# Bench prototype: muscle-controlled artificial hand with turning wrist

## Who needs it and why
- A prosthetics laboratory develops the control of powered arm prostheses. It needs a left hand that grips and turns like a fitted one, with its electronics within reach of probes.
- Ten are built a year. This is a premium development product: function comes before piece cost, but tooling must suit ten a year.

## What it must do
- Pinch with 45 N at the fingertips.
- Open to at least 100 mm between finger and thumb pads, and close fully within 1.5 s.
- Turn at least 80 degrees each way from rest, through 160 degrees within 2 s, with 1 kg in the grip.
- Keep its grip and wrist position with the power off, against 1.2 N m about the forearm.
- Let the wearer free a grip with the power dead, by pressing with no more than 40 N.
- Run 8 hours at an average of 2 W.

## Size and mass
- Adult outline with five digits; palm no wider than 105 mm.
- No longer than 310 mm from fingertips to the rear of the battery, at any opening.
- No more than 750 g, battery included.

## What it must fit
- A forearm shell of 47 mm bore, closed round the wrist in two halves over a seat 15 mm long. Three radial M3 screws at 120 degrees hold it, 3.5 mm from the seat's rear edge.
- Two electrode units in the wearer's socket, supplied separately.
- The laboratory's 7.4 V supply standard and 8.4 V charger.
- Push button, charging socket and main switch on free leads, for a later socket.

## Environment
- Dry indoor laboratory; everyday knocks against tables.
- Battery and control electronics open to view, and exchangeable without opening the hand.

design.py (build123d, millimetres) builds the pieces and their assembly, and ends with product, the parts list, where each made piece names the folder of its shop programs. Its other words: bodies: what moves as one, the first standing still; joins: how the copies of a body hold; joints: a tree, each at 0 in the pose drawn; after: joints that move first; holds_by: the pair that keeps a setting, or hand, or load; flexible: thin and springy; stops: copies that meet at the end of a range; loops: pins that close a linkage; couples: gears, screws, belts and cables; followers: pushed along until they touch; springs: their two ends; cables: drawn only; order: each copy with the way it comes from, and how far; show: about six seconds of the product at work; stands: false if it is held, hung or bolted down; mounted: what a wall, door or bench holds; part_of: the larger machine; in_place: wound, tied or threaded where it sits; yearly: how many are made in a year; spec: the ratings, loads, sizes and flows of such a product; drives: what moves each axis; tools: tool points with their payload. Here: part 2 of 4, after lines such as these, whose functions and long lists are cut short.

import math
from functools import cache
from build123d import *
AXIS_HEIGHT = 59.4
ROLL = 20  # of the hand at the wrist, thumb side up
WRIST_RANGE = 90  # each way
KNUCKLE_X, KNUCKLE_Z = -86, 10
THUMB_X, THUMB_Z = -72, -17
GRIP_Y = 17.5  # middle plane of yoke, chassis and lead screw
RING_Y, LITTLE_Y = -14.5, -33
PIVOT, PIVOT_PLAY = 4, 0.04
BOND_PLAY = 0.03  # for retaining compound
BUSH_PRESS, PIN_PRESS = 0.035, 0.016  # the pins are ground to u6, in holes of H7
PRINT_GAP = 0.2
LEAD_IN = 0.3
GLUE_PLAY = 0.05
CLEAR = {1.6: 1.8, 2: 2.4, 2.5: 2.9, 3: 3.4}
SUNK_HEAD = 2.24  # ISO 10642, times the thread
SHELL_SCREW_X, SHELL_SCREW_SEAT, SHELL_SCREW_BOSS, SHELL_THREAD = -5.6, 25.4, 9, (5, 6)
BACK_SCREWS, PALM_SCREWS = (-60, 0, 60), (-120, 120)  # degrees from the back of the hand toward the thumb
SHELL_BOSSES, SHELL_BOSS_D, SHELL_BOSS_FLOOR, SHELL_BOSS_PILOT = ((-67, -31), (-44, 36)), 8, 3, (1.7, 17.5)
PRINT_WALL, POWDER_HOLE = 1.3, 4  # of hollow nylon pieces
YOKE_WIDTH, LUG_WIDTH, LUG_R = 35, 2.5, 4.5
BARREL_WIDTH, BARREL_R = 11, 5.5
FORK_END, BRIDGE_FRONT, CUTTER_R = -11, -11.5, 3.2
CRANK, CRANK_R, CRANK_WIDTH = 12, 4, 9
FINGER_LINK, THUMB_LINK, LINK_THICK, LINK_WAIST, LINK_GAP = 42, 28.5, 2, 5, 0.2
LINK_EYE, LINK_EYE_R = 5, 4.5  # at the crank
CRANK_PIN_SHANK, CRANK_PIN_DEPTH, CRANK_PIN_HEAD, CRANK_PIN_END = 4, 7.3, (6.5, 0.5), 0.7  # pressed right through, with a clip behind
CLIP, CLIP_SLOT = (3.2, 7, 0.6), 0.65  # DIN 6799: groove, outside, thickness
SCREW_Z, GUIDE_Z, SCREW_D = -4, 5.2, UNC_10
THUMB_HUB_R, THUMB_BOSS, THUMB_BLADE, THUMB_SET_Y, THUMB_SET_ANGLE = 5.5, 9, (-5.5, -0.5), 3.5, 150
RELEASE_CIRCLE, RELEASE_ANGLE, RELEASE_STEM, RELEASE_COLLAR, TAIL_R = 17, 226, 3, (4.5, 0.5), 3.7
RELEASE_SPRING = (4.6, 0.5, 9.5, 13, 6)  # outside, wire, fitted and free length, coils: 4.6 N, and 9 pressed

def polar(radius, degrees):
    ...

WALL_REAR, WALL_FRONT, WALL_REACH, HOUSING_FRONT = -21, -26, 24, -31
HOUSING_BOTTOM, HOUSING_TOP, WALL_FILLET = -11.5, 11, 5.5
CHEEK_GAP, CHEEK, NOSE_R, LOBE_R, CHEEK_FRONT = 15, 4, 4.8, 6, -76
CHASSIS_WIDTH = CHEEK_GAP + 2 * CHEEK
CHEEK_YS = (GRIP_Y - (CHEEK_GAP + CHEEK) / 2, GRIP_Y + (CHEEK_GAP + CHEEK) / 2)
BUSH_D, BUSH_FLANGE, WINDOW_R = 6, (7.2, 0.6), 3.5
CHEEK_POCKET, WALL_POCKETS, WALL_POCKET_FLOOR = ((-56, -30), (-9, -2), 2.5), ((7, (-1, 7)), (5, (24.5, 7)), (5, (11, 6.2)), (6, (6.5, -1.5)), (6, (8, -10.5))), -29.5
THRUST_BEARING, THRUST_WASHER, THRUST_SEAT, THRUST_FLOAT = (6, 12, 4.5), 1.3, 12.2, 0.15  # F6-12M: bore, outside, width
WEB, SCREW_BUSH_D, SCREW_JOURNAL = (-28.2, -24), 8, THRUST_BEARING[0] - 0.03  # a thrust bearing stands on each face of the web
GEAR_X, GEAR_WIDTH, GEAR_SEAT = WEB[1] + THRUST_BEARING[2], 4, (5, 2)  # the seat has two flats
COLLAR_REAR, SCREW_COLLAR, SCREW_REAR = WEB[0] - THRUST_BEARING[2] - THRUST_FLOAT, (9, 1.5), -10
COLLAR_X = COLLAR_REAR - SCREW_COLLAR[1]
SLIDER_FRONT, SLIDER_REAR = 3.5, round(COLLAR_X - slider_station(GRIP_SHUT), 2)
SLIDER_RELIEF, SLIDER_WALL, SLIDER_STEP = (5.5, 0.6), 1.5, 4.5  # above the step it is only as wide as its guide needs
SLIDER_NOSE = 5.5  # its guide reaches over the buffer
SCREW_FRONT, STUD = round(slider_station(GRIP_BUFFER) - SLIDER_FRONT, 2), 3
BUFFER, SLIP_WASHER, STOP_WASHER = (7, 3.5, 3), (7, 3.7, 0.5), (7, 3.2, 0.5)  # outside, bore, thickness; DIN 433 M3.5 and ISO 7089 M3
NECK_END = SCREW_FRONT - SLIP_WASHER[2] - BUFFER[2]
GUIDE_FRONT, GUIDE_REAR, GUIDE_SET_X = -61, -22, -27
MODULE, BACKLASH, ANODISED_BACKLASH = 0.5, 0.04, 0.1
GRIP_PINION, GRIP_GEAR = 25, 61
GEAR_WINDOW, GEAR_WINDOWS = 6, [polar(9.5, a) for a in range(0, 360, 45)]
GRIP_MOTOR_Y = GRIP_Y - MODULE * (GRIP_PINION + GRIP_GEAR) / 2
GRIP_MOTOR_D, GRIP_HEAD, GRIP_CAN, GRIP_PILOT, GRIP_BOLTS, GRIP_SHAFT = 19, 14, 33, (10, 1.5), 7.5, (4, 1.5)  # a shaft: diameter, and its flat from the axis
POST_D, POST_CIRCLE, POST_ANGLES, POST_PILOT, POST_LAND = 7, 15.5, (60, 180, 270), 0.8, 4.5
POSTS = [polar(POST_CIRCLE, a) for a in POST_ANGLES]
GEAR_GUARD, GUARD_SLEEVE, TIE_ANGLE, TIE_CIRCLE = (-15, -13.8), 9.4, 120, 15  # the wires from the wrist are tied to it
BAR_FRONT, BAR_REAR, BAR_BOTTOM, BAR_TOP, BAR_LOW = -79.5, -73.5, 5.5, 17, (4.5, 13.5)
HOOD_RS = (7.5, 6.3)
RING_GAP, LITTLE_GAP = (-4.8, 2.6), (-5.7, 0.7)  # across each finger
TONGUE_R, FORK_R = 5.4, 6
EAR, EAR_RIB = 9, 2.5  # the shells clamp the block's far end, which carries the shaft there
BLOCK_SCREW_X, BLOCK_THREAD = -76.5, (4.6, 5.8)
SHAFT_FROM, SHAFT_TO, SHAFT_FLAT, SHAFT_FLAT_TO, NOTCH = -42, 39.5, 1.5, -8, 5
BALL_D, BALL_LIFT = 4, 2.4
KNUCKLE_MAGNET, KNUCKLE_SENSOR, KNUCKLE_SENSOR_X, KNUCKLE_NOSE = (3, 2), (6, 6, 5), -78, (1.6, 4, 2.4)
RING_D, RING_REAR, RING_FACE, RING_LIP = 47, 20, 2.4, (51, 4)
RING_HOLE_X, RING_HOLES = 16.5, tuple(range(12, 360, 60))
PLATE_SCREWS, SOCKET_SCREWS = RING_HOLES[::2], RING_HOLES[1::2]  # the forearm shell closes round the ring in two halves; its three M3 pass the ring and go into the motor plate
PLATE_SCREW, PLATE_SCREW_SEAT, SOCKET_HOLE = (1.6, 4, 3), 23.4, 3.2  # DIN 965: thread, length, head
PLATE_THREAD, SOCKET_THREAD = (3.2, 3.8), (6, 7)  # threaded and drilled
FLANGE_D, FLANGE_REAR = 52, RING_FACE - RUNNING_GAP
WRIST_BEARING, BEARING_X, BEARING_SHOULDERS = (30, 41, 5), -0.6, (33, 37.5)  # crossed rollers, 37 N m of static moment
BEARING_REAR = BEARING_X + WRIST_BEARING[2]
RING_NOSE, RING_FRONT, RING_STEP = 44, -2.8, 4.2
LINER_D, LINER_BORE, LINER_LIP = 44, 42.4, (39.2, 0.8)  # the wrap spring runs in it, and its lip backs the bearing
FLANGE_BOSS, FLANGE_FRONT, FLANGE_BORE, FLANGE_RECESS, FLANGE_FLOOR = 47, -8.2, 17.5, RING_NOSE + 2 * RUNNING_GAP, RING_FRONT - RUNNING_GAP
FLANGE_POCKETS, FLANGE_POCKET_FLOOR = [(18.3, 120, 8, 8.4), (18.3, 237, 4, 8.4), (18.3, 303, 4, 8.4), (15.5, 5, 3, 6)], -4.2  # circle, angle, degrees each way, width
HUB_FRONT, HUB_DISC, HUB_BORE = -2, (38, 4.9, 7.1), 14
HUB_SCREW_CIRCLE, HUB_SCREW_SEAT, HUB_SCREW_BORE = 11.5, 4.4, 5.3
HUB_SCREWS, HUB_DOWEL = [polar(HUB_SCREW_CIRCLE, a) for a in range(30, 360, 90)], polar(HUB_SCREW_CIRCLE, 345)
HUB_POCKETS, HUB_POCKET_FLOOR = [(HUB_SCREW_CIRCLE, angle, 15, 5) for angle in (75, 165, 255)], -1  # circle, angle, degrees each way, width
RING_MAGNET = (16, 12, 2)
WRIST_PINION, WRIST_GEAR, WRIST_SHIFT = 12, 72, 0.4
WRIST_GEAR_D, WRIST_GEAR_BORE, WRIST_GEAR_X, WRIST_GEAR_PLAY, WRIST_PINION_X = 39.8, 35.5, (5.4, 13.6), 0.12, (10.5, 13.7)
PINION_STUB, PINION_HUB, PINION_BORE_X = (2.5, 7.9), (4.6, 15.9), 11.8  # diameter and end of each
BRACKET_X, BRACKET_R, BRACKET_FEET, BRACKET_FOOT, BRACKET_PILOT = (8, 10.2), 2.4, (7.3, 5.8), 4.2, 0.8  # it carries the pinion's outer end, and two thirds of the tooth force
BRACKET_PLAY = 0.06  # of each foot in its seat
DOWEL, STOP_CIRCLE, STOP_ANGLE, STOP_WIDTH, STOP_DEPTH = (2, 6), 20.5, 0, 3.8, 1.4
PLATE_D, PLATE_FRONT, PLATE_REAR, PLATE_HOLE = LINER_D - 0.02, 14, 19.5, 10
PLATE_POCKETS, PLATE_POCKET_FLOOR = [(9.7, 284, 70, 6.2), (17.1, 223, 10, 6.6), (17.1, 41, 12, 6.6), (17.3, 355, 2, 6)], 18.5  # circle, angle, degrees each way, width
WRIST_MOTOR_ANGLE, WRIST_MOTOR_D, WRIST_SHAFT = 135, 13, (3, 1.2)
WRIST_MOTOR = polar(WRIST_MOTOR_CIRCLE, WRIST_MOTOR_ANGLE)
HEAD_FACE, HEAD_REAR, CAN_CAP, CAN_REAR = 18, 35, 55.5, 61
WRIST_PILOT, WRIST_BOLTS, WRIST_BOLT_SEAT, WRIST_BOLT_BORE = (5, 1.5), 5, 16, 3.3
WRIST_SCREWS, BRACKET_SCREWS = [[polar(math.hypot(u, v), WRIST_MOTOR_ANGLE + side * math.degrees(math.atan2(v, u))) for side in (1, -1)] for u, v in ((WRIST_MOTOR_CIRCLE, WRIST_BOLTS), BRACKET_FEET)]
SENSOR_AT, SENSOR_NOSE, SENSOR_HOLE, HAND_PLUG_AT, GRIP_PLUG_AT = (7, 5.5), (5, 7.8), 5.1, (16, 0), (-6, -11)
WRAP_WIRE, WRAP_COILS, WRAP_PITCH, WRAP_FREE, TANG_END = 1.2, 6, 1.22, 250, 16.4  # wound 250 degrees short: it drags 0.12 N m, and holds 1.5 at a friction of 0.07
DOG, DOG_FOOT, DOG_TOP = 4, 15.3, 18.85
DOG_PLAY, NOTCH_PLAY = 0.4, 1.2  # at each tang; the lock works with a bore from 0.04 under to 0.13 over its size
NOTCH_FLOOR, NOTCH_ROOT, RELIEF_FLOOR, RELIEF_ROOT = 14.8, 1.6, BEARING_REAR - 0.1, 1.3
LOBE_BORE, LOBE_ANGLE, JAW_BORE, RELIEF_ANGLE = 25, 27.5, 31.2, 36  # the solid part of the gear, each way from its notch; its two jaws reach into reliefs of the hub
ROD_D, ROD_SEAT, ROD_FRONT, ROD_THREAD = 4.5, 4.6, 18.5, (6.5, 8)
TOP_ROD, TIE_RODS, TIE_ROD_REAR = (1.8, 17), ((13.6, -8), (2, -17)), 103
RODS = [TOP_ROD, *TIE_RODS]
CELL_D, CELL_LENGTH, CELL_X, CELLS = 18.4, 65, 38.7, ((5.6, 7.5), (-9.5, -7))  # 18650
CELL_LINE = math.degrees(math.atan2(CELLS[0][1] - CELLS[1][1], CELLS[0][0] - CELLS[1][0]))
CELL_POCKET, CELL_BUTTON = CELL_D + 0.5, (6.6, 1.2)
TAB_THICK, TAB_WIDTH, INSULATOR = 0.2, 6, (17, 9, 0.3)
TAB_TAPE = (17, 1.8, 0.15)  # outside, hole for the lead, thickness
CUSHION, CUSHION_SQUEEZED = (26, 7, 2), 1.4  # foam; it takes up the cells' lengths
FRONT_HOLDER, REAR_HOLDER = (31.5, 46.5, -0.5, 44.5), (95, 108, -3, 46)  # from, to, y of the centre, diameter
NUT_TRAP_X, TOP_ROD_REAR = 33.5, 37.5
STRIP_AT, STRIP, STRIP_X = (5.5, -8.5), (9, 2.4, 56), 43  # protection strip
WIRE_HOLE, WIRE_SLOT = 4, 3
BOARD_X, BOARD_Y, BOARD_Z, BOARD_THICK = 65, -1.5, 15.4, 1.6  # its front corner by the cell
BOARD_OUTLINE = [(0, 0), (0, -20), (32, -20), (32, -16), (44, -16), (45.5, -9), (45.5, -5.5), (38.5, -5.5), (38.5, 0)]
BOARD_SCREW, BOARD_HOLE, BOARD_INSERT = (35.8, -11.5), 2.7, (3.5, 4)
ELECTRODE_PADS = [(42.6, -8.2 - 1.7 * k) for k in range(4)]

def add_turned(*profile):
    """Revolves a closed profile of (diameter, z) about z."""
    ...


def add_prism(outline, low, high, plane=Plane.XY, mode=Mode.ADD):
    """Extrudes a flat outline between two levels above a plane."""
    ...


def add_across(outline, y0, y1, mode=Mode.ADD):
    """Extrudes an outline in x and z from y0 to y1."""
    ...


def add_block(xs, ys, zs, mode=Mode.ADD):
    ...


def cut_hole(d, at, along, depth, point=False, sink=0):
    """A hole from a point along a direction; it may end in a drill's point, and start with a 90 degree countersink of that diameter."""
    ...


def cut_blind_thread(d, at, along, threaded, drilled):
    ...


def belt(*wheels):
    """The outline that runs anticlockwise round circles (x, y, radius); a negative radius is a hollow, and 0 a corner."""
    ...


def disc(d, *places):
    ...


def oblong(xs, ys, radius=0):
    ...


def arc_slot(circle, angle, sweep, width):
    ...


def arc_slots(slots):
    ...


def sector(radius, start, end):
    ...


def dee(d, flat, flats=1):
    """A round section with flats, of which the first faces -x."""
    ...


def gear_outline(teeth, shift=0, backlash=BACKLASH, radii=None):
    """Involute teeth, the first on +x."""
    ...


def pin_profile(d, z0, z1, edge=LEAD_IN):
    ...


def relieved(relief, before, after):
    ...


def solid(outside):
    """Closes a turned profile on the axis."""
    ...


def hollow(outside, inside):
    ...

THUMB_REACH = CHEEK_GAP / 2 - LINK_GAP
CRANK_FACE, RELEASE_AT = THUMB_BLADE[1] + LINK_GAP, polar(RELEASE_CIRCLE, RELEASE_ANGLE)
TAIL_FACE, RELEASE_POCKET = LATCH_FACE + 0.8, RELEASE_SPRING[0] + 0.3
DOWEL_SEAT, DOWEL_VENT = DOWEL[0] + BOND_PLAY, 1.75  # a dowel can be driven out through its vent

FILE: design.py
def make_knuckle_block():
    knuckle, (low, high) = (KNUCKLE_X, KNUCKLE_Z), BAR_LOW
    inner, outer = BARREL_WIDTH / 2 + PRINT_GAP, YOKE_WIDTH / 2 - LUG_WIDTH - PRINT_GAP
    with BuildPart() as block:
        add_block((BAR_FRONT, BAR_REAR), (GRIP_Y - outer, GRIP_Y + outer), (BAR_BOTTOM, BAR_TOP))
        add_block((BAR_FRONT, BAR_REAR), (LITTLE_Y + LITTLE_GAP[0] + PRINT_GAP, GRIP_Y - outer), (low, high))
        (ear_x, ear_y), rear = SHELL_BOSSES[0], BAR_REAR - 1
        ear = (ear_x, ear_y, SHELL_BOSS_D / 2)
        add_prism(belt(ear, (rear, ear_y + 6, 0), (rear, ear_y - 6, 0)), 0, EAR)
        add_prism(belt(ear, (rear, GRIP_Y - outer, 0), (rear, ear_y, 0)), EAR - EAR_RIB, EAR)
        cut_hole(2.6, (ear_x, ear_y, 0), (0, 0, 1), EAR)
        for side, radius in zip((-1, 1), HOOD_RS):  # hoods over the noses of the chassis
            add_across(belt((*knuckle, radius), (BLOCK_SCREW_X, BAR_BOTTOM, 0), (BLOCK_SCREW_X, BAR_TOP, 0)), *sorted(GRIP_Y + side * y for y in (inner, outer)))
        for y, (y0, y1) in ((RING_Y, RING_GAP), (LITTLE_Y, LITTLE_GAP)):  # tongues
            add_across(belt((*knuckle, TONGUE_R), (BAR_FRONT, low + 0.5, 0), (BAR_FRONT, high, 0)), y + y0 + PRINT_GAP, y + y1 - PRINT_GAP)
        for y in CHEEK_YS:
            top = KNUCKLE_Z + NOSE_R
            add_across(belt((KNUCKLE_X, KNUCKLE_Z - 0.1, NOSE_R + 0.1), (KNUCKLE_X - NOSE_R - 0.1, 0, 0), (BAR_REAR + 1, 0, 0), (BAR_REAR + 1, top, 0)), y - CHEEK / 2 - PRINT_GAP, y + CHEEK / 2 + PRINT_GAP, Mode.SUBTRACT)
            cut_hole(CLEAR[2], (BLOCK_SCREW_X, y, BAR_TOP), (0, 0, -1), 4, sink=2 * SUNK_HEAD)
            cut_hole(2 * SUNK_HEAD, (BLOCK_SCREW_X, y, BAR_TOP), (0, 0, 1), 2)
        cut_hole(PIVOT + PRINT_GAP, (KNUCKLE_X, -50, KNUCKLE_Z), (0, 1, 0), 100)
        add_across(belt((BAR_FRONT, KNUCKLE_Z + 0.5, 0), (BAR_FRONT, BAR_BOTTOM, 0), (BAR_FRONT + 2.7, BAR_BOTTOM, 0)), GRIP_Y - CRANK_WIDTH / 2 - 0.5, GRIP_Y + CRANK_WIDTH / 2 + 0.5, Mode.SUBTRACT)  # room for the crank
        add_block((-100, BAR_REAR), (GRIP_Y - CHEEK_GAP / 2, GRIP_Y), (0, BAR_BOTTOM), Mode.SUBTRACT)  # and for its link
        add_block((-100, KNUCKLE_X - PIVOT / 2), (GRIP_Y - CHEEK_GAP / 2, GRIP_Y), (0, BAR_BOTTOM + 1.5), Mode.SUBTRACT)
        _, wide, tall = KNUCKLE_SENSOR
        add_prism(oblong((GRIP_Y - wide / 2 - 0.1, GRIP_Y + wide / 2 + 0.1), (KNUCKLE_Z - tall / 2, KNUCKLE_Z + tall / 2 + 0.2)), BAR_FRONT, BAR_REAR, Plane.YZ, Mode.SUBTRACT)
    return block.part


# Shafts and pins of the hand; z is the hand's y
SHAFT_D = PIVOT - PIVOT_PLAY
SHAFT_THREAD = GRIP_Y + YOKE_WIDTH / 2 - 1
KNUCKLE_SHAFT = [(SHAFT_D - 1.6, SHAFT_FROM), (SHAFT_D, SHAFT_FROM + 1.4), (SHAFT_D, SHAFT_THREAD), (4, SHAFT_THREAD), (4, SHAFT_TO - 0.5), (3, SHAFT_TO)]
THUMB_SHAFT = pin_profile(SHAFT_D, GRIP_Y - CHASSIS_WIDTH / 2, GRIP_Y + CHASSIS_WIDTH / 2)
CAM_FLAT = SHAFT_FROM, SHAFT_FLAT_TO
KNUCKLE_NOTCH, THUMB_NOTCH = [(y - NOTCH / 2, y + NOTCH / 2) for y in (GRIP_Y, GRIP_Y + THUMB_SET_Y)]  # for the set screws
JOURNAL = LINK_THICK + 1.5 * LINK_GAP
CLIP_GROOVE = CLIP[0], CRANK_PIN_DEPTH, CRANK_PIN_DEPTH + CLIP_SLOT  # diameter, from, to
CRANK_PIN = [
    (CRANK_PIN_HEAD[0], -JOURNAL - CRANK_PIN_HEAD[1]), (CRANK_PIN_HEAD[0], -JOURNAL), (LINK_EYE - PIVOT_PLAY, -JOURNAL), (LINK_EYE - PIVOT_PLAY, 0), (CRANK_PIN_SHANK + PIN_PRESS, 0),
    *relieved(CLIP_GROOVE, CRANK_PIN_SHANK + PIN_PRESS, CRANK_PIN_SHANK + PIN_PRESS), *pin_profile(CRANK_PIN_SHANK + PIN_PRESS, 0, CLIP_GROOVE[2] + CRANK_PIN_END)[2:],
]
BUSH = [*pin_profile(BUSH_D + BUSH_PRESS, -CHEEK / 2, 0)[:2], *((d, CHEEK / 2 - BUSH_FLANGE[1]) for d in (BUSH_D + BUSH_PRESS, BUSH_FLANGE[0] - 0.1)), (BUSH_FLANGE[0] - 0.1, CHEEK / 2)], [(PIVOT, -CHEEK / 2), (PIVOT, CHEEK / 2)]
COLLAR_FACE = TAIL_FACE - RELEASE_COLLAR[1]
RELEASE_PIN = [
    *pin_profile(RELEASE_STEM, CRANK_FACE, 0, 0.2)[:2], (RELEASE_STEM, COLLAR_FACE), (RELEASE_COLLAR[0], COLLAR_FACE), (RELEASE_COLLAR[0], TAIL_FACE),
    (RELEASE_STEM + PIN_PRESS, TAIL_FACE), *pin_profile(RELEASE_STEM + PIN_PRESS, 0, THUMB_REACH)[2:],
]


def cut_flat(flat, z0, z1):
    add_block((-10, -flat), (-10, 10), (z0, z1), Mode.SUBTRACT)


def make_knuckle_shaft():
    with BuildPart() as shaft:
        add_turned(*solid(KNUCKLE_SHAFT))
        cut_flat(SHAFT_FLAT, *CAM_FLAT)
        cut_flat(SHAFT_FLAT, *KNUCKLE_NOTCH)
    return shaft.part


def make_thumb_shaft():
    with BuildPart() as shaft:
        add_turned(*solid(THUMB_SHAFT))
        cut_flat(SHAFT_FLAT, *THUMB_NOTCH)
    return shaft.part


def make_crank_pin():
    with BuildPart() as pin:
        add_turned(*solid(CRANK_PIN))
    return pin.part


def make_release_pin():
    with BuildPart() as pin:
        add_turned(*solid(RELEASE_PIN))
    return pin.part


def make_release_spring():
    outside, wire, fitted, *_ = RELEASE_SPRING
    return sleeve(outside, outside - 2 * wire, 0, fitted)


def make_pivot_bush():
    with BuildPart() as bush:
        add_turned(*hollow(*BUSH))
    return bush.part


# Grip drive
def chassis_end():
    """The rear wall, seen along the forearm."""
    edge, (top, side, bottom) = GRIP_Y + CHASSIS_WIDTH / 2, POSTS
    return belt((edge, HOUSING_BOTTOM, 0), (edge, HOUSING_TOP, 0), (*top, POST_LAND), (*side, POST_LAND), (*bottom, POST_LAND))


def chassis_side():
    fillet_x, bend = WALL_FRONT - WALL_FILLET, 5.5
    return belt(
        (WALL_REAR, -WALL_REACH, 0), (WALL_REAR, WALL_REACH, 0), (WALL_FRONT, WALL_REACH, 0), (fillet_x, HOUSING_TOP + WALL_FILLET, -WALL_FILLET), (-54, HOUSING_TOP + 20, -20),
        (-70, KNUCKLE_Z + NOSE_R - 10, 10), (KNUCKLE_X, KNUCKLE_Z, NOSE_R), (CHEEK_FRONT - bend, KNUCKLE_Z - NOSE_R - bend, -bend),
        (THUMB_X, THUMB_Z, LOBE_R), (-48, HOUSING_BOTTOM - 20, -20), (fillet_x, HOUSING_BOTTOM - WALL_FILLET, -WALL_FILLET), (WALL_FRONT, -WALL_REACH, 0),
    )


PIVOTS = (KNUCKLE_X, KNUCKLE_Z), (THUMB_X, THUMB_Z)
GRIP_SCREWS = [(GRIP_MOTOR_Y + u, SCREW_Z + v) for u, v in (polar(GRIP_BOLTS, 135), polar(GRIP_BOLTS, 315))]


def cheek_window():
    """It lightens the cheeks; the web under it keeps the links on the slider."""
    return belt((-37.5, 4, WINDOW_R), (-68, 6.8, WINDOW_R), (-69, -6.6, WINDOW_R), (-62, -6.6, WINDOW_R), (-53, -3, -WINDOW_R))


def cheek_pocket():
    return oblong(*CHEEK_POCKET[:2], WINDOW_R - 0.1)


def cheek_gap(radius=CUTTER_R):
    return oblong((KNUCKLE_X - 2 * NOSE_R - 2, HOUSING_FRONT), (GRIP_Y - CHEEK_GAP / 2, GRIP_Y + CHEEK_GAP / 2), radius)


def make_chassis():
    y0, y1, forward = GRIP_Y - CHASSIS_WIDTH / 2, GRIP_Y + CHASSIS_WIDTH / 2, (-1, 0, 0)
    with BuildPart() as chassis:
        add_across(chassis_side(), y0, y1)
        add_block((WALL_FRONT, WALL_REAR), (-WALL_REACH, y0), (-WALL_REACH, WALL_REACH))
        add_prism(oblong((-30, 40), (-30, 30)) - chassis_end(), HOUSING_FRONT, WALL_REAR, Plane.YZ, Mode.SUBTRACT)
        add_prism(cheek_gap(), -30, 30, mode=Mode.SUBTRACT)
        add_across(cheek_window(), y0, y1, Mode.SUBTRACT)
        add_across(disc(BUSH_D, *PIVOTS), y0, y1, Mode.SUBTRACT)
        for d, (y, z) in WALL_POCKETS:
            cut_hole(d, (WALL_REAR, y, z), forward, WALL_REAR - WALL_POCKET_FLOOR)
        for y, way in ((y0, 1), (y1, -1)):
            add_across(cheek_pocket(), *sorted((y, y + way * CHEEK_POCKET[2])), Mode.SUBTRACT)
            for x, z in PIVOTS:
                cut_hole(BUSH_FLANGE[0], (x, y, z), (0, way, 0), BUSH_FLANGE[1])
        cut_hole(THRUST_SEAT, (WEB[0], GRIP_Y, SCREW_Z), forward, 8)
        cut_hole(THRUST_SEAT, (WALL_REAR, GRIP_Y, SCREW_Z), forward, WALL_REAR - WEB[1])
        cut_hole(SCREW_BUSH_D, (WEB[1], GRIP_Y, SCREW_Z), forward, 5, sink=SCREW_BUSH_D + 2 * LEAD_IN)
        cut_hole(PIVOT, (WALL_REAR, GRIP_Y, GUIDE_Z), forward, 13)
        cut_hole(3, (GUIDE_SET_X, GRIP_Y, GUIDE_Z), (0, 0, 1), 15)
        cut_hole(GRIP_PILOT[0], (WALL_REAR, GRIP_MOTOR_Y, SCREW_Z), forward, 6)
        for y, z in GRIP_SCREWS:
            cut_hole(CLEAR[2], (WALL_REAR, y, z), forward, 6, sink=2 * SUNK_HEAD)
        for y, z in POSTS:
            cut_hole(POST_D, (WALL_REAR, y, z), forward, POST_PILOT)
            cut_hole(3, (WALL_REAR, y, z), forward, 10)
        for y in CHEEK_YS:
            cut_blind_thread(2, (BLOCK_SCREW_X, y, KNUCKLE_Z + NOSE_R), (0, 0, -1), *BLOCK_THREAD)
    return chassis.part


SLIDER_GUIDE = PIVOT / 2 + SLIDER_WALL - 0.25


def slider_side():
    guide, wall, edge, throat = GUIDE_Z - SCREW_Z, PIVOT / 2 + SLIDER_WALL, 0.5, SLIDER_NOSE - SLIDER_FRONT
    bottom, top, rear, nose = edge - SCREW_D / 2 - SLIDER_WALL, guide + wall - edge, SLIDER_REAR - edge, edge - SLIDER_NOSE
    return belt((edge - SLIDER_FRONT, bottom, edge), (rear, bottom, edge), (rear, top, edge), (nose, top, edge), (nose, guide - wall + edge, edge), (-SLIDER_NOSE, guide - wall - throat - 0.2, -throat))


def make_slider():
    half, (relief, deep) = CRANK_WIDTH / 2, SLIDER_RELIEF
    with BuildPart() as slider:
        add_across(slider_side(), -half, half)
        for side in (-1, 1):
            add_block((-SLIDER_NOSE, SLIDER_REAR), (side * SLIDER_GUIDE, side * half), (SLIDER_STEP, 20), Mode.SUBTRACT)
        with BuildSketch(Plane.XY):
            Polygon([(d / 2, y) for d, y in solid(pin_profile(SHAFT_D, -half - JOURNAL, half + JOURNAL))], align=None)
        revolve(axis=Axis.Y)
        cut_hole(SCREW_D, (-SLIDER_FRONT, 0, 0), (1, 0, 0), 15)
        cut_hole(relief, (SLIDER_REAR, 0, 0), (-1, 0, 0), deep)
        cut_hole(PIVOT, (-SLIDER_NOSE, 0, GUIDE_Z - SCREW_Z), (1, 0, 0), 15)
    return slider.part


def link_outline(length):
    sweep = 30
    rise = LINK_WAIST / 2 + sweep
    first, second = (math.sqrt((radius + sweep + 0.05) ** 2 - rise**2) for radius in (LINK_EYE_R, CRANK_R))
    return belt((0, 0, LINK_EYE_R), (first, -rise, -sweep), (length - second, -rise, -sweep), (length, 0, CRANK_R), (length - second, rise, -sweep), (first, rise, -sweep))


def link(length):
    with BuildPart() as plate:
        add_prism(link_outline(length), 0, LINK_THICK)
        add_prism(disc(LINK_EYE) + disc(PIVOT, (length, 0)), 0, LINK_THICK, mode=Mode.SUBTRACT)
    return plate.part


def make_finger_link():
    return link(FINGER_LINK)


def make_thumb_link():
    return link(THUMB_LINK)


NUT_X, STUD_X = GEAR_X + GEAR_WIDTH, NECK_END - STUD
GEAR_FLAT, SEAT_FLAT, SEAT_END = (GEAR_X, NUT_X), GEAR_SEAT[1] - 0.03, NUT_X - 0.4
STUD_RELIEF, SCREW_RELIEF, NUT_RELIEF = (2.3, NECK_END - 0.9, NECK_END), (3.5, COLLAR_X - 1.6, COLLAR_X), (3.1, SEAT_END, SEAT_END + 1.2)  # diameter, from, to
LEAD_SCREW = [
    (2.2, STUD_X), (3, STUD_X + 0.4), *relieved(STUD_RELIEF, 3, BUFFER[1]), (BUFFER[1], SCREW_FRONT), (SCREW_D, SCREW_FRONT), *relieved(SCREW_RELIEF, SCREW_D, SCREW_COLLAR[0]), (SCREW_COLLAR[0], COLLAR_REAR), (SCREW_JOURNAL, COLLAR_REAR),
    (SCREW_JOURNAL, GEAR_X), (GEAR_SEAT[0] - 0.02, GEAR_X), (GEAR_SEAT[0] - 0.02, SEAT_END - LEAD_IN), *relieved(NUT_RELIEF, GEAR_SEAT[0] - 2 * LEAD_IN, 4), (4, SCREW_REAR - 0.5), (3, SCREW_REAR),
]
GUIDE_ROD, GUIDE_NOTCH = pin_profile(SHAFT_D, GUIDE_FRONT, GUIDE_REAR), (GUIDE_SET_X - NOTCH / 2, GUIDE_SET_X + NOTCH / 2)
SCREW_BUSH_X = (WEB[0] + 0.1, WEB[1] - 0.1)
SCREW_BUSH = pin_profile(SCREW_BUSH_D + BUSH_PRESS, *SCREW_BUSH_X), [(THRUST_BEARING[0], z) for z in SCREW_BUSH_X]
POST_X = (WALL_REAR - POST_PILOT, FLANGE_FRONT + POST_PILOT)
POST = pin_profile(POST_D - 0.05, *POST_X), [(CLEAR[3], z) for z in POST_X]


def make_lead_screw():
    """The slider stops on its collar and on the buffer at its tip, so a stall at either end loads the screw alone.

    Run into at full speed, the buffer gives 0.9 at 750 N; the screw then takes 0.36 N m to undo, and the drive has 0.43.
    """
    with BuildPart() as screw:
        add_turned(*solid(LEAD_SCREW))
        add_prism(disc(SCREW_COLLAR[0]) - dee(GEAR_SEAT[0], SEAT_FLAT, 2), *GEAR_FLAT, mode=Mode.SUBTRACT)
    return screw.part


def make_screw_bush():
    with BuildPart() as bush:
        add_turned(*hollow(*SCREW_BUSH))
    return bush.part


def make_guide_rod():
    with BuildPart() as rod:
        add_turned(*solid(GUIDE_ROD))
        cut_flat(SHAFT_FLAT, *GUIDE_NOTCH)
    return rod.part


def make_gear_guard():
    """It stands on the posts between the grip's gears and the wires, which are tied to its tongue."""
    (front, rear), rounds = GEAR_GUARD, [(*at, GUARD_SLEEVE / 2) for at in POSTS]
    with BuildPart() as guard:
        add_prism(belt(*rounds), front, rear)
        add_prism(disc(GUARD_SLEEVE, *POSTS[1:]), WALL_REAR + PRINT_GAP, FLANGE_FRONT - PRINT_GAP)
        with BuildSketch(Plane.XY.offset(front).rotated((0, 0, TIE_ANGLE))):
            with Locations((TIE_CIRCLE / 2 + 2, 0)):
                RectangleRounded(TIE_CIRCLE + 2, 6, 1.5)
        extrude(amount=rear - front)
        with BuildSketch(Plane.XY.offset(front).rotated((0, 0, TIE_ANGLE))):
            with Locations((TIE_CIRCLE, 3), (TIE_CIRCLE, -3)):
                Rectangle(2.9, 2)
        extrude(amount=rear - front, mode=Mode.SUBTRACT)
        add_prism(disc(POST_D + PRINT_GAP, *POSTS), WALL_REAR, FLANGE_FRONT, mode=Mode.SUBTRACT)
    return guard.part


def make_chassis_post():
    with BuildPart() as post:
        add_turned(*hollow(*POST))
    return post.part


def gear_bore(bore, flat, flats=1):
    return dee(bore, flat + 0.02, flats)


def spur(teeth, span, bore, backlash=BACKLASH):
    with BuildPart() as gear:
        add_prism(gear_outline(teeth, 0, backlash), *span)
        add_prism(bore, *span, mode=Mode.SUBTRACT)
    return gear.part


def make_grip_pinion():
    return spur(GRIP_PINION, (GEAR_X, NUT_X), gear_bore(*GRIP_SHAFT))


def make_screw_gear():
    """The locknut clamps it against the shoulder of the lead screw, and so can't load the bearings."""
    with BuildPart() as gear:
        add(spur(GRIP_GEAR, (GEAR_X, NUT_X), gear_bore(*GEAR_SEAT, 2), ANODISED_BACKLASH))
        add_prism(disc(GEAR_WINDOW, *GEAR_WINDOWS), GEAR_X, NUT_X, mode=Mode.SUBTRACT)
    return gear.part


# Wrist
RING_PROFILE = (
    [(RING_NOSE - 2 * LEAD_IN, RING_FRONT), (RING_NOSE, RING_FRONT + LEAD_IN), (RING_NOSE, RING_FACE), *pin_profile(RING_LIP[0], RING_FACE, RING_LIP[1]), (RING_D, RING_LIP[1]), *pin_profile(RING_D, 0, RING_REAR)[2:]],
    [
        (BEARING_SHOULDERS[1], RING_FRONT), (BEARING_SHOULDERS[1], BEARING_X), (WRIST_BEARING[1] + BOND_PLAY, BEARING_X), (WRIST_BEARING[1] + BOND_PLAY, RING_STEP - LEAD_IN),
        (WRIST_BEARING[1] + 2 * LEAD_IN, RING_STEP), (LINER_D + BOND_PLAY, RING_STEP), (LINER_D + BOND_PLAY, RING_REAR - LEAD_IN), (LINER_D + 2 * LEAD_IN, RING_REAR),
    ],
)
LINER_FLOOR = BEARING_REAR + LINER_LIP[1]
LINER_PROFILE = (
    [*pin_profile(LINER_D, BEARING_REAR, 0)[:2], (LINER_D, PLATE_FRONT)],
    [(LINER_LIP[0], BEARING_REAR), (LINER_LIP[0], LINER_FLOOR), (LINER_BORE, LINER_FLOOR), (LINER_BORE, PLATE_FRONT - LEAD_IN), (LINER_BORE + 2 * LEAD_IN, PLATE_FRONT)],
)
HUB_PROFILE = (
    [*pin_profile(WRIST_BEARING[0] - 0.01, HUB_FRONT, 0)[:2], (WRIST_BEARING[0] - 0.01, BEARING_REAR), *((BEARING_SHOULDERS[0], z) for z in (BEARING_REAR, HUB_DISC[1])), (HUB_DISC[0], HUB_DISC[1]), (HUB_DISC[0], HUB_DISC[2])],
    [(HUB_BORE + 2, HUB_FRONT), (HUB_BORE, HUB_FRONT + 1), *((d, HUB_DISC[2] - RING_MAGNET[2]) for d in (HUB_BORE, RING_MAGNET[0] + GLUE_PLAY)), (RING_MAGNET[0] + GLUE_PLAY, HUB_DISC[2])],
)
FLANGE_PILOT, PILOT_D = HUB_FRONT - 0.2, WRIST_BEARING[0] + 0.03
FLANGE_PROFILE = (
    [*pin_profile(FLANGE_BOSS, FLANGE_FRONT, 0)[:2], (FLANGE_BOSS, 0), *pin_profile(FLANGE_D, 0, FLANGE_REAR)],
    [(FLANGE_BORE, FLANGE_FRONT), (FLANGE_BORE, FLANGE_PILOT), (PILOT_D, FLANGE_PILOT), (PILOT_D, BEARING_X - LEAD_IN), (PILOT_D + 2 * LEAD_IN, BEARING_X), (FLANGE_RECESS, BEARING_X), (FLANGE_RECESS, FLANGE_REAR)],
)
WRIST_GEAR_PROFILE = (
    pin_profile(WRIST_GEAR_D, *WRIST_GEAR_X, 0.2),
    [(JAW_BORE, WRIST_GEAR_X[0]), (JAW_BORE, HUB_DISC[2]), (LOBE_BORE, HUB_DISC[2]), (LOBE_BORE, WRIST_GEAR_X[1])],
)
WRIST_GEAR_RADII = (WRIST_GEAR_BORE / 2, MODULE * (WRIST_GEAR / 2 + WRIST_SHIFT + 1.25))
WRIST_TIP = MODULE * (WRIST_PINION + 2 + 2 * WRIST_SHIFT)
WRIST_PINION_PROFILE = [
    *pin_profile(PINION_STUB[0] - PIVOT_PLAY, PINION_STUB[1], 0)[:2], (PINION_STUB[0] - PIVOT_PLAY, WRIST_PINION_X[0]), *((WRIST_TIP, z) for z in WRIST_PINION_X), (PINION_HUB[0], WRIST_PINION_X[1]), PINION_HUB,
]
PLATE_PROFILE = (
    pin_profile(PLATE_D, PLATE_FRONT, PLATE_REAR),
    [(PLATE_HOLE + 2, PLATE_FRONT), (PLATE_HOLE, PLATE_FRONT + 1), (PLATE_HOLE, PLATE_REAR - 1), (PLATE_HOLE + 2, PLATE_REAR)],
)
PLATE_SCREW_SINK = PLATE_SCREW[2] + RING_D - 2 * PLATE_SCREW_SEAT
RIM_THREADS = (PLATE_SCREW[0], PLATE_SCREWS, PLATE_THREAD), (3, SOCKET_SCREWS, SOCKET_THREAD)
DOG_ANGLE = WRIST_MOTOR_ANGLE + 180  # across from the pinion, so the gear's teeth serve the whole range
WRAP_R, WRAP_FRONT, TANG_Y = (LINER_BORE - WRAP_WIRE) / 2, WRIST_GEAR_X[0], DOG / 2 + DOG_PLAY + WRAP_WIRE / 2
NOTCH_WIDTH = 2 * (TANG_Y + WRAP_WIRE / 2 + NOTCH_PLAY)
TANG_BEND = 1.5 * WRAP_WIRE
WRAP_GAP = math.degrees(math.asin((TANG_Y + TANG_BEND) / (WRAP_R - TANG_BEND)))  # each way from the dog to where the coil ends
TANG_ROOT = (WRAP_R - TANG_BEND) * math.cos(math.radians(WRAP_GAP))


def radial(angle, radius, z):
    """A point on a round piece, and the way from it to the axis."""
    return (*polar(radius, angle), z), (*polar(-1, angle), 0)


def stop_slot():
    """A relief right across the ring's nose, whose ends meet the stop pin."""
    return arc_slot(STOP_CIRCLE, STOP_ANGLE + ROLL, WRIST_RANGE - math.degrees((STOP_WIDTH - DOWEL[0]) / 2 / STOP_CIRCLE), STOP_WIDTH)


def make_wrist_ring():
    with BuildPart() as ring:
        add_turned(*hollow(*RING_PROFILE))
        add_prism(stop_slot(), RING_FRONT, RING_FRONT + STOP_DEPTH, mode=Mode.SUBTRACT)
        for angle in SOCKET_SCREWS:
            cut_hole(SOCKET_HOLE, *radial(angle, RING_D / 2, RING_HOLE_X), 3)
        for angle in PLATE_SCREWS:
            cut_hole(CLEAR[PLATE_SCREW[0]], *radial(angle, RING_D / 2, RING_HOLE_X), 3, sink=PLATE_SCREW_SINK)
    return ring.part


def make_wrist_liner():
    with BuildPart() as liner:
        add_turned(*hollow(*LINER_PROFILE))
    return liner.part


def dog_outline():
    return Rot(0, 0, DOG_ANGLE - ROLL) * oblong((DOG_FOOT, DOG_TOP), (-DOG / 2, DOG / 2))


def dog_reliefs():
    """Room on both sides of the dog, for the front tang and the gear's jaws."""
    with BuildSketch() as outline:
        add(sector(HUB_DISC[0] / 2 + 3, -RELIEF_ANGLE, RELIEF_ANGLE))
        Circle(DOG_FOOT, mode=Mode.SUBTRACT)
        Rectangle(2 * HUB_DISC[0], DOG, mode=Mode.SUBTRACT)
        fillet(outline.vertices(), RELIEF_ROOT)
    return Rot(0, 0, DOG_ANGLE - ROLL) * outline.sketch


def make_wrist_hub():
    with BuildPart() as hub:
        add_turned(*hollow(*HUB_PROFILE))
        add_prism(dog_reliefs(), RELIEF_FLOOR, HUB_DISC[2], mode=Mode.SUBTRACT)
        add_prism(dog_outline(), HUB_DISC[2], WRIST_GEAR_X[1])
        add_prism(disc(CLEAR[2.5], *HUB_SCREWS) + disc(DOWEL_SEAT, HUB_DOWEL), HUB_FRONT, HUB_DISC[2], mode=Mode.SUBTRACT)
        add_prism(arc_slots(HUB_POCKETS), HUB_POCKET_FLOOR, HUB_DISC[2], mode=Mode.SUBTRACT)
        add_prism(disc(HUB_SCREW_BORE, *HUB_SCREWS), HUB_SCREW_SEAT, HUB_DISC[2], mode=Mode.SUBTRACT)
    return hub.part


def gear_lobe():
    """What stays solid round the notch, which lies on -x."""
    return belt((0, 0, 0), (*polar(WRIST_GEAR_D, 180 - LOBE_ANGLE), 0), (*polar(WRIST_GEAR_D, 180 + LOBE_ANGLE), 0)) - disc(LOBE_BORE)


def internal_teeth():
    return gear_outline(WRIST_GEAR, WRIST_SHIFT, -ANODISED_BACKLASH, WRIST_GEAR_RADII) - gear_lobe()


def gear_seat():
    return disc(HUB_DISC[0] + WRIST_GEAR_PLAY) - gear_lobe()


def gear_notch():
    """Its mouth is rounded to the inside of the tangs' bends."""
    half, mouth, rim = NOTCH_WIDTH / 2, TANG_BEND - WRAP_WIRE / 2, WRIST_GEAR_D / 2
    x, y, out = -math.sqrt((rim - mouth) ** 2 - (half + mouth) ** 2), half + mouth, -rim - 5
    root = -NOTCH_FLOOR - NOTCH_ROOT
    return belt((root, NOTCH_ROOT - half, NOTCH_ROOT), (root, half - NOTCH_ROOT, NOTCH_ROOT), (x, y, -mouth), (x, y + 4, 0), (out, y + 4, 0), (out, -y - 4, 0), (x, -y - 4, 0), (x, -y, -mouth))


def make_internal_gear():
    with BuildPart() as gear:
        add_turned(*hollow(*WRIST_GEAR_PROFILE))
        add_prism(gear_seat(), WRIST_GEAR_X[0], HUB_DISC[2], mode=Mode.SUBTRACT)
        add_prism(internal_teeth(), HUB_DISC[2], WRIST_GEAR_X[1], mode=Mode.SUBTRACT)
        add_prism(gear_notch(), *WRIST_GEAR_X, mode=Mode.SUBTRACT)
    return gear.part

def make_wrap_spring():
    """Its close coils are drawn as one sleeve, simplified; the tangs lie on -x."""
    ends = WRAP_FRONT, WRAP_FRONT + WRAP_PITCH * (WRAP_COILS - WRAP_GAP / 180) + WRAP_WIRE
    with BuildPart() as spring:
        add_prism(disc(LINER_BORE) - disc(LINER_BORE - 2 * WRAP_WIRE), *ends)
        for side, z in ((-1, ends[0] + WRAP_PITCH / 2), (1, ends[1] - WRAP_PITCH / 2)):
            with BuildLine(Plane.XY.offset(z)) as tang:
                Line((-TANG_END, side * TANG_Y), (-TANG_ROOT, side * TANG_Y))
                CenterArc((-TANG_ROOT, side * (TANG_Y + TANG_BEND)), TANG_BEND, -90 * side, -90 * side)
            with BuildSketch(Plane((-TANG_END, side * TANG_Y, z), z_dir=(-1, 0, 0))) as wire:
                Circle(WRAP_WIRE / 2)
            sweep(wire.sketch, tang.line)
    return spring.part


def make_wrist_pinion():
    with BuildPart() as pinion:
        add_turned(*solid(WRIST_PINION_PROFILE))
        add_prism(disc(WRIST_TIP + 1) - gear_outline(WRIST_PINION, WRIST_SHIFT), *WRIST_PINION_X, mode=Mode.SUBTRACT)
        add_prism(gear_bore(*WRIST_SHAFT), PINION_BORE_X, PINION_HUB[1], mode=Mode.SUBTRACT)
        cut_hole(2 * WRIST_SHAFT[1], (0, 0, PINION_BORE_X), (0, 0, -1), 0.4, point=True)
    return pinion.part


def bracket_outline():
    return belt(*((*at, BRACKET_R) for at in (WRIST_MOTOR, *BRACKET_SCREWS)))


def make_pinion_bracket():
    foot = PLATE_FRONT + BRACKET_PILOT
    with BuildPart() as bracket:
        add_prism(bracket_outline(), *BRACKET_X)
        add_prism(disc(BRACKET_FOOT - BRACKET_PLAY, *BRACKET_SCREWS), BRACKET_X[1], foot)
        cut_hole(PINION_STUB[0], (*WRIST_MOTOR, BRACKET_X[1]), (0, 0, -1), 3, sink=PINION_STUB[0] + 2 * LEAD_IN)
        add_prism(disc(2, *BRACKET_SCREWS), BRACKET_X[0], foot, mode=Mode.SUBTRACT)
    return bracket.part


STOP_AT, STOP_PIN_X, DOWEL_X = polar(STOP_CIRCLE, STOP_ANGLE), RING_FRONT + STOP_DEPTH - 0.3 - DOWEL[1], FLANGE_PILOT - DOWEL[1] / 2
POST_HEAD = 8.2


def make_palm_flange():
    with BuildPart() as flange:
        add_turned(*hollow(*FLANGE_PROFILE))
        add_prism(disc(FLANGE_RECESS) - disc(BEARING_SHOULDERS[0]) + disc(POST_HEAD, *POSTS), FLANGE_FLOOR, BEARING_X, mode=Mode.SUBTRACT)
        add_prism(arc_slots(FLANGE_POCKETS), FLANGE_FRONT, FLANGE_POCKET_FLOOR, mode=Mode.SUBTRACT)
        add_prism(disc(2.5, *HUB_SCREWS), FLANGE_FRONT, FLANGE_PILOT, mode=Mode.SUBTRACT)
        add_prism(disc(POST_D, *POSTS), FLANGE_FRONT, FLANGE_FRONT + POST_PILOT, mode=Mode.SUBTRACT)
        for at in POSTS:
            cut_hole(CLEAR[3], (*at, FLANGE_FLOOR), (0, 0, -1), 6, sink=3 * SUNK_HEAD)
        for at, floor in ((STOP_AT, STOP_PIN_X), (HUB_DOWEL, DOWEL_X)):
            add_prism(disc(DOWEL_SEAT, at), floor, FLANGE_PILOT, mode=Mode.SUBTRACT)
            add_prism(disc(DOWEL_VENT, at), FLANGE_FRONT, floor, mode=Mode.SUBTRACT)
        for angle in BACK_SCREWS + PALM_SCREWS:
            cut_blind_thread(3, *radial(90 - angle, FLANGE_BOSS / 2, SHELL_SCREW_X), *SHELL_THREAD)
    return flange.part


def motor_seat():
    return belt(*((*at, WRIST_MOTOR_D / 2 + 0.2) for at in (WRIST_MOTOR, polar(PLATE_D / 2, WRIST_MOTOR_ANGLE))))


def make_motor_plate():
    with BuildPart() as plate:
        add_turned(*hollow(*PLATE_PROFILE))
        add_prism(motor_seat(), HEAD_FACE, PLATE_REAR, mode=Mode.SUBTRACT)
        add_prism(arc_slots(PLATE_POCKETS), PLATE_FRONT, PLATE_POCKET_FLOOR, mode=Mode.SUBTRACT)
        add_prism(disc(WRIST_PILOT[0], WRIST_MOTOR), PLATE_FRONT, PLATE_REAR, mode=Mode.SUBTRACT)
        add_prism(disc(CLEAR[1.6], *WRIST_SCREWS), PLATE_FRONT, PLATE_REAR, mode=Mode.SUBTRACT)
        add_prism(disc(WRIST_BOLT_BORE, *WRIST_SCREWS), PLATE_FRONT, WRIST_BOLT_SEAT, mode=Mode.SUBTRACT)
        add_prism(disc(SENSOR_HOLE, SENSOR_AT), PLATE_FRONT, PLATE_REAR, mode=Mode.SUBTRACT)
        for at in BRACKET_SCREWS:
            cut_hole(BRACKET_FOOT, (*at, PLATE_FRONT), (0, 0, 1), BRACKET_PILOT)
            cut_hole(CLEAR[2], (*at, PLATE_REAR), (0, 0, -1), 6, sink=2 * SUNK_HEAD)
        for at in RODS:
            cut_hole(CLEAR[2.5], (*at, PLATE_FRONT), (0, 0, 1), 6, sink=2.5 * SUNK_HEAD)
            cut_hole(ROD_SEAT, (*at, ROD_FRONT), (0, 0, 1), 2)
        for d, angles, depths in RIM_THREADS:
            for angle in angles:
                cut_blind_thread(d, *radial(angle, PLATE_D / 2, RING_HOLE_X), *depths)
    return plate.part


# Forearm
TIE_ROD = pin_profile(ROD_D, ROD_FRONT, TIE_ROD_REAR)
SUPPORT_ROD = [*pin_profile(ROD_D, ROD_FRONT, 0)[:2], (ROD_D, FRONT_HOLDER[0]), (3, FRONT_HOLDER[0]), *pin_profile(3, 0, TOP_ROD_REAR, 0.4)[2:]]
CELL_REAR = CELL_X + CELL_LENGTH


def make_tie_rod():
    with BuildPart() as rod:
        add_turned(*solid(TIE_ROD))
        for z, way in ((ROD_FRONT, 1), (TIE_ROD_REAR, -1)):
            cut_blind_thread(2.5, (0, 0, z), (0, 0, way), *ROD_THREAD)
    return rod.part


def make_support_rod():
    with BuildPart() as rod:
        add_turned(*solid(SUPPORT_ROD))
        cut_blind_thread(2.5, (0, 0, ROD_FRONT), (0, 0, 1), *ROD_THREAD)
    return rod.part


def strip_outline(gap=0):
    with BuildSketch() as outline:
        with Locations(STRIP_AT):
            Rectangle(STRIP[0] + 2 * gap, STRIP[1] + 2 * gap, rotation=CELL_LINE)
    return outline.sketch


def cut_holder_pockets(holder, solid_parts, low, high):
    """Pockets wherever cells, rods, strip and the given outlines leave room."""
    *_, centre, d = holder
    walls = 2 * PRINT_WALL
    room = disc(d - walls, (centre, 0)) - disc(CELL_D + walls, *CELLS) - disc(ROD_D + walls, *TIE_RODS) - strip_outline(PRINT_WALL) - solid_parts
    for pocket in room.faces().filter_by(lambda face: face.area > 35):
        add_prism(pocket.fillet_2d(0.5, pocket.vertices()), low, high, mode=Mode.SUBTRACT)


def make_front_holder():
    front, rear, centre, d = FRONT_HOLDER
    (y, z), room, floor = WRIST_MOTOR, WRIST_MOTOR_D / 2 + 0.3, CELL_X - TAB_THICK - TAB_TAPE[2]
    with BuildPart() as holder:
        with BuildSketch(Plane.XY.offset(front)):
            with Locations((centre, 0)):
                Circle(d / 2)
        extrude(amount=rear - front)
        chamfer(holder.edges().filter_by(GeomType.CIRCLE), 0.4)
        add_prism(oblong((-40, y + room), (z - room, 40), room - 0.1), front, rear, mode=Mode.SUBTRACT)  # the wrist motor passes
        add_block((y, TOP_ROD[0] - 3.4), (z + 2, 40), (front, NUT_TRAP_X + 1.5), Mode.SUBTRACT)
        add_prism(disc(CELL_POCKET, *CELLS), floor, rear, mode=Mode.SUBTRACT)  # 18650
        add_block((y, y + room + 3), (CELLS[0][1] - 3, CELLS[0][1] + 5), (floor, rear), Mode.SUBTRACT)
        add_prism(disc(WIRE_HOLE, *CELLS, STRIP_AT), front, rear, mode=Mode.SUBTRACT)
        for at in CELLS:  # slots, through which the leads draw out with the cells
            add_prism(belt((*at, WIRE_SLOT / 2), (*STRIP_AT, WIRE_SLOT / 2)), front, rear, mode=Mode.SUBTRACT)
        add_prism(disc(ROD_D + PRINT_GAP, *TIE_RODS), front, rear, mode=Mode.SUBTRACT)
        add_prism(disc(CLEAR[3], TOP_ROD), front, floor - 0.5, mode=Mode.SUBTRACT)
        add_block((TOP_ROD[0] - 2.85, TOP_ROD[0] + 2.85), (TOP_ROD[1] - 3.3, 40), (NUT_TRAP_X, NUT_TRAP_X + 2.6), Mode.SUBTRACT)
        add_prism(strip_outline(PRINT_GAP), STRIP_X - PRINT_GAP, rear, mode=Mode.SUBTRACT)
        cut_holder_pockets(FRONT_HOLDER, oblong((-40, 40), (z - room - PRINT_WALL, 40)) + belt((*STRIP_AT, WIRE_HOLE / 2 + PRINT_WALL), (d, TIE_RODS[0][1], 2)), front + PRINT_WALL, rear)
        add_prism(disc(CELL_D - 3 * PRINT_WALL, *CELLS), front, floor - PRINT_WALL, mode=Mode.SUBTRACT)
    return holder.part


def make_rear_holder():
    front, rear, centre, d = REAR_HOLDER
    floor = CELL_REAR + TAB_THICK + CUSHION_SQUEEZED
    with BuildPart() as holder:
        with BuildSketch(Plane.XY.offset(front)):
            with Locations((centre, 0)):
                Circle(d / 2)
        extrude(amount=rear - front)
        fillet(holder.edges().filter_by(GeomType.CIRCLE).sort_by(Axis.Z)[-1], 1.5)
        add_block((-40, BOARD_Y + PRINT_GAP), (BOARD_Z, 40), (front, rear), Mode.SUBTRACT)  # the board's seat
        add_block((-40, BOARD_Y), (BOARD_Z - 1.2, 40), (BOARD_X + ELECTRODE_PADS[0][0] - 1.5, rear), Mode.SUBTRACT)  # under its solder joints
        add_prism(disc(CELL_POCKET, *CELLS), front, floor, mode=Mode.SUBTRACT)  # 18650
        add_prism(belt(*((*at, TAB_WIDTH / 2 + 1) for at in CELLS)), front, floor, mode=Mode.SUBTRACT)
        for at in TIE_RODS:
            cut_hole(ROD_D + PRINT_GAP, (*at, front), (0, 0, 1), TIE_ROD_REAR - front)
            cut_hole(CLEAR[2.5], (*at, rear), (0, 0, -1), 6, sink=2.5 * SUNK_HEAD)
        add_prism(strip_outline(PRINT_GAP), front, STRIP_X + STRIP[2] + PRINT_GAP, mode=Mode.SUBTRACT)
        insert_y = BOARD_Y + BOARD_SCREW[1]
        cut_holder_pockets(REAR_HOLDER, oblong((-40, BOARD_Y + PRINT_WALL), (BOARD_Z - 2 * PRINT_WALL, 40)) + oblong((insert_y - 4, insert_y + 4), (7.5, 40)), front, rear - PRINT_WALL)
        cut_hole(BOARD_INSERT[0], (insert_y, BOARD_Z, BOARD_X + BOARD_SCREW[0]), (0, -1, 0), BOARD_INSERT[1] + 2)
    return holder.part


def make_control_board():
    with BuildPart() as board:
        with BuildSketch():
            Polygon(*BOARD_OUTLINE, align=None)
            with Locations(BOARD_SCREW):
                Circle(BOARD_HOLE / 2, mode=Mode.SUBTRACT)
        extrude(amount=BOARD_THICK)
    return board.part


# Bought pieces
def sleeve(outside, bore, z0, z1):
    with BuildPart() as part:
        add_prism(disc(outside) - disc(bore), z0, z1)
    return part.part


def round_part(*outside):
    with BuildPart() as part:
        add_turned(*solid(outside))
    return part.part


def cut_hexagon(across, z0, z1, mode=Mode.SUBTRACT):
    with BuildSketch() as section:
        RegularPolygon(across / 2, 6, major_radius=False)
    add_prism(section.sketch, z0, z1, mode=mode)


def cut_cross(head, z0, z1):
    for wide, deep in ((0.5 * head, 0.12 * head), (0.12 * head, 0.5 * head)):
        add_block((-wide / 2, wide / 2), (-deep / 2, deep / 2), (z0, z1), Mode.SUBTRACT)


def screw(d, length, head, key):
    """A screw whose head has that profile, with a hexagon socket."""
    top, tip = head[-1][1], 0.12 * d
    with BuildPart() as part:
        add_turned(*solid([(d - 2 * tip, -length), (d, tip - length), *head]))
        cut_hexagon(key, top - 0.5 * d, top)
    return part.part


def cap_screw(d, length):  # ISO 4762
    head, key = {1.6: (3, 1.5), 2.5: (4.5, 2)}[d]
    return screw(d, length, [(d, 0), (head, 0), (head, 0.9 * d), (head - 0.2, d)], key)


def sunk_screw(d, length):  # ISO 10642
    return screw(d, length, [(d, (1 - SUNK_HEAD) * d / 2), (SUNK_HEAD * d, 0)], {2: 1.3, 2.5: 1.5, 3: 2}[d])


def set_screw(d, length):  # ISO 4026
    return screw(d, length, [(d, 0)], d / 2)


def button_screw(length):  # ISO 7380, M3
    return screw(3, length, [(3, 0), (5.7, 0), (5.7, 0.3), (4.6, 1.1), (2.8, 1.65)], 2)


def pan_screw(d, length, head, high, tip=0.3):  # ISO 7045
    with BuildPart() as part:
        add_turned(*solid([(d - 2 * min(tip, 0.4 * d), -length), (d, tip - length), (d, 0), (head, 0), (head, high)]))
        fillet(part.edges().group_by(Axis.Z)[-1], 0.55 * high)
        cut_cross(head, 0.4 * high, high)
    return part.part


def nut(d, across, high, collar=0):  # ISO 4032, and ISO 10511 with its collar
    with BuildPart() as part:
        cut_hexagon(across, 0, high, Mode.ADD)
        if collar:
            add_turned(*solid([(0.95 * across, high), (0.95 * across, collar - 0.5), (0.8 * across, collar)]))
        cut_hole(d, (0, 0, 0), (0, 0, 1), 10)
    return part.part


def make_plate_screw():  # DIN 965
    d, length, head = PLATE_SCREW
    with BuildPart() as part:
        add_turned(*solid([(0.76 * d, -length), (d, 0.12 * d - length), (d, (d - head) / 2), (head, 0)]))
        cut_cross(head, -0.4 * d, 0)
    return part.part


def make_clip():  # DIN 6799; it opens toward +x
    groove, outside, thick = CLIP
    return slab(disc(outside) - disc(groove) - oblong((0, outside), (-0.42 * groove, 0.42 * groove)), 0, thick)


def make_cable_tie():  # drawn tight round the guard's tongue and five wires
    with BuildPart() as tie:
        add_prism(oblong((-3, 3), (-1, 4.8), 0.9) - oblong((-2, 2), (0, 3.8)), -1.25, 1.25)
        add_block((2.5, 6.1), (1.4, 6.4), (-2.35, 2.35))
    return tie.part


def gearhead(d, face, rear, pilot, shaft, bolts, thread):
    """A planetary head with its centring boss and tapped face; it looks toward -z."""
    with BuildPart() as head:
        add_turned(*solid([(pilot[0] - 0.03, face - pilot[1]), (pilot[0] - 0.03, face), (d, face), (d, rear - 1.6), (d - 0.6, rear - 1.4), (d, rear - 1.2), (d, rear)]))
        cut_hole(shaft + 0.05, (0, 0, face - pilot[1]), (0, 0, 1), 6)
        for y in (bolts, -bolts):
            cut_hole(thread, (0, y, face), (0, 0, 1), 4)
    return head.part


def motor_can(d, front, cap, rear):
    with BuildPart() as can:
        add_turned(*solid([(d, front), (d, cap - 0.2), (d - 0.5, cap), (d, cap + 0.2), (d, rear - 0.5), (d - 1, rear)]))
        for side in (-1, 1):
            add_block((-0.6, 0.6), (side * 2.4, side * 2.7), (rear, rear + 1.5))  # solder tags
    return can.part


def output_shaft(d, flat, tip, flat_to, root):
    with BuildPart() as shaft:
        add_turned(*solid(pin_profile(d - 0.02, tip, root, 0.2)))
        cut_flat(flat, tip, flat_to)
    return shaft.part


def housing(size, ways, pitch):
    """A plug housing on z = 0, with wire entries in its -y face and a key rib on top."""
    wide, deep, high = size
    with BuildPart() as plug:
        add_prism(oblong((-wide / 2, wide / 2), (-deep / 2, deep / 2), 0.4), 0, high - 0.5)
        add_block((-wide / 2 + 0.5, wide / 2 - 0.5), (-deep / 2, -deep / 2 + 1.2), (0, high))
        for k in range(ways):
            x = (k - (ways - 1) / 2) * pitch
            cut_hole(0.8 * pitch, (x, -deep / 2, high / 2 - 0.25), (0, 1, 0), 1)
            add_block((x - 0.2 * pitch, x + 0.2 * pitch), (deep / 2 - 2, deep / 2 - 0.6), (high - 1, high), Mode.SUBTRACT)
    return plug.part


def cuboid(xs, ys, zs):
    with BuildPart() as part:
        add_block(xs, ys, zs)
    return part.part


def slab(outline, z0, z1):
    with BuildPart() as part:
        add_prism(outline, z0, z1)
    return part.part


def make_detent_ball():
    with BuildPart() as ball:
        Sphere(BALL_D / 2)
    return ball.part


def make_wrist_sensor():
    with BuildPart() as sensor:
        add_prism(disc(SENSOR_NOSE[0]), SENSOR_NOSE[1], PLATE_REAR)
        add_prism(oblong((-3, 3), (-3, 3), 0.5), PLATE_REAR, PLATE_REAR + 5)
    return sensor.part


def make_knuckle_sensor():
    with BuildPart() as sensor:
        for way, (long, wide, tall) in ((1, KNUCKLE_SENSOR), (-1, KNUCKLE_NOSE)):
            add_block((0, way * long), (-wide / 2, wide / 2), (-tall / 2, tall / 2))
    return sensor.part


def make_mode_button():
    return round_part((3, -6.5), (3, 0), (7.8, 0), (8.4, 0.3), (8.4, 8))


def make_button_neck():  # M7
    return round_part((8.8, 8), (8.8, 11), (7, 11), (7, 15), (6, 15.5), (3, 15.5), (3, 18))


def make_button_cap():
    return round_part((6.4, 18), (6.4, 22.5), (5.2, 23.5))


def make_charging_jack():
    with BuildPart() as jack:
        add_turned(*solid([(3, -2), (3, 0), (8, 0), (8, 7.2), (9.2, 7.2), (9.2, 8.4), (6, 8.4), (6, 12), (4.5, 12.8)]))
        cut_hexagon(7, 9.5, 11.3, Mode.ADD)
        cut_hole(3.6, (0, 0, 12.8), (0, 0, -1), 8)
    return jack.part


def make_main_switch():
    with BuildPart() as switch:
        add_turned(*solid([(8, 0), (9, 0.5), (9, 7), (10.5, 7), (10.5, 9.5), (7.5, 11), (7.5, 11.5)]))
        for side in (-1, 1):
            add_prism(disc(2.4, (side * 2.6, 0)), -6, 0)  # sleeved tags
        add_across(disc(1.4, (0, 5)), -4.8, 4.8)  # rivet
    return switch.part


# Frames
ARM = Pos(0, 0, AXIS_HEIGHT)
HAND = ARM * Rot(ROLL, 0, 0)
ALONG = Plane.YZ.location  # a round piece's z along the forearm
ACROSS = Rot(-90, 0, 0)  # a round piece's z along y
SIDE = Plane.XZ.location  # a flat piece's outline in x and z
KNUCKLE, THUMB_PIVOT = HAND * Pos(KNUCKLE_X, 0, KNUCKLE_Z), HAND * Pos(THUMB_X, GRIP_Y, THUMB_Z)
SCREW_AXIS, GRIP_MOTOR = HAND * ALONG * Pos(GRIP_Y, SCREW_Z), HAND * ALONG * Pos(GRIP_MOTOR_Y, SCREW_Z)
WRIST_DRIVE = ARM * ALONG * Pos(*WRIST_MOTOR) * Rot(0, 0, WRIST_MOTOR_ANGLE)
BOARD = ARM * Pos(BOARD_X, BOARD_Y, BOARD_Z)
BOARD_TOP = BOARD * Pos(0, 0, BOARD_THICK)
FLIP = Rot(180, 0, 0)
SMALL_FINGERS = (("ring", RING_Y, RING_GAP), ("little", LITTLE_Y, LITTLE_GAP))
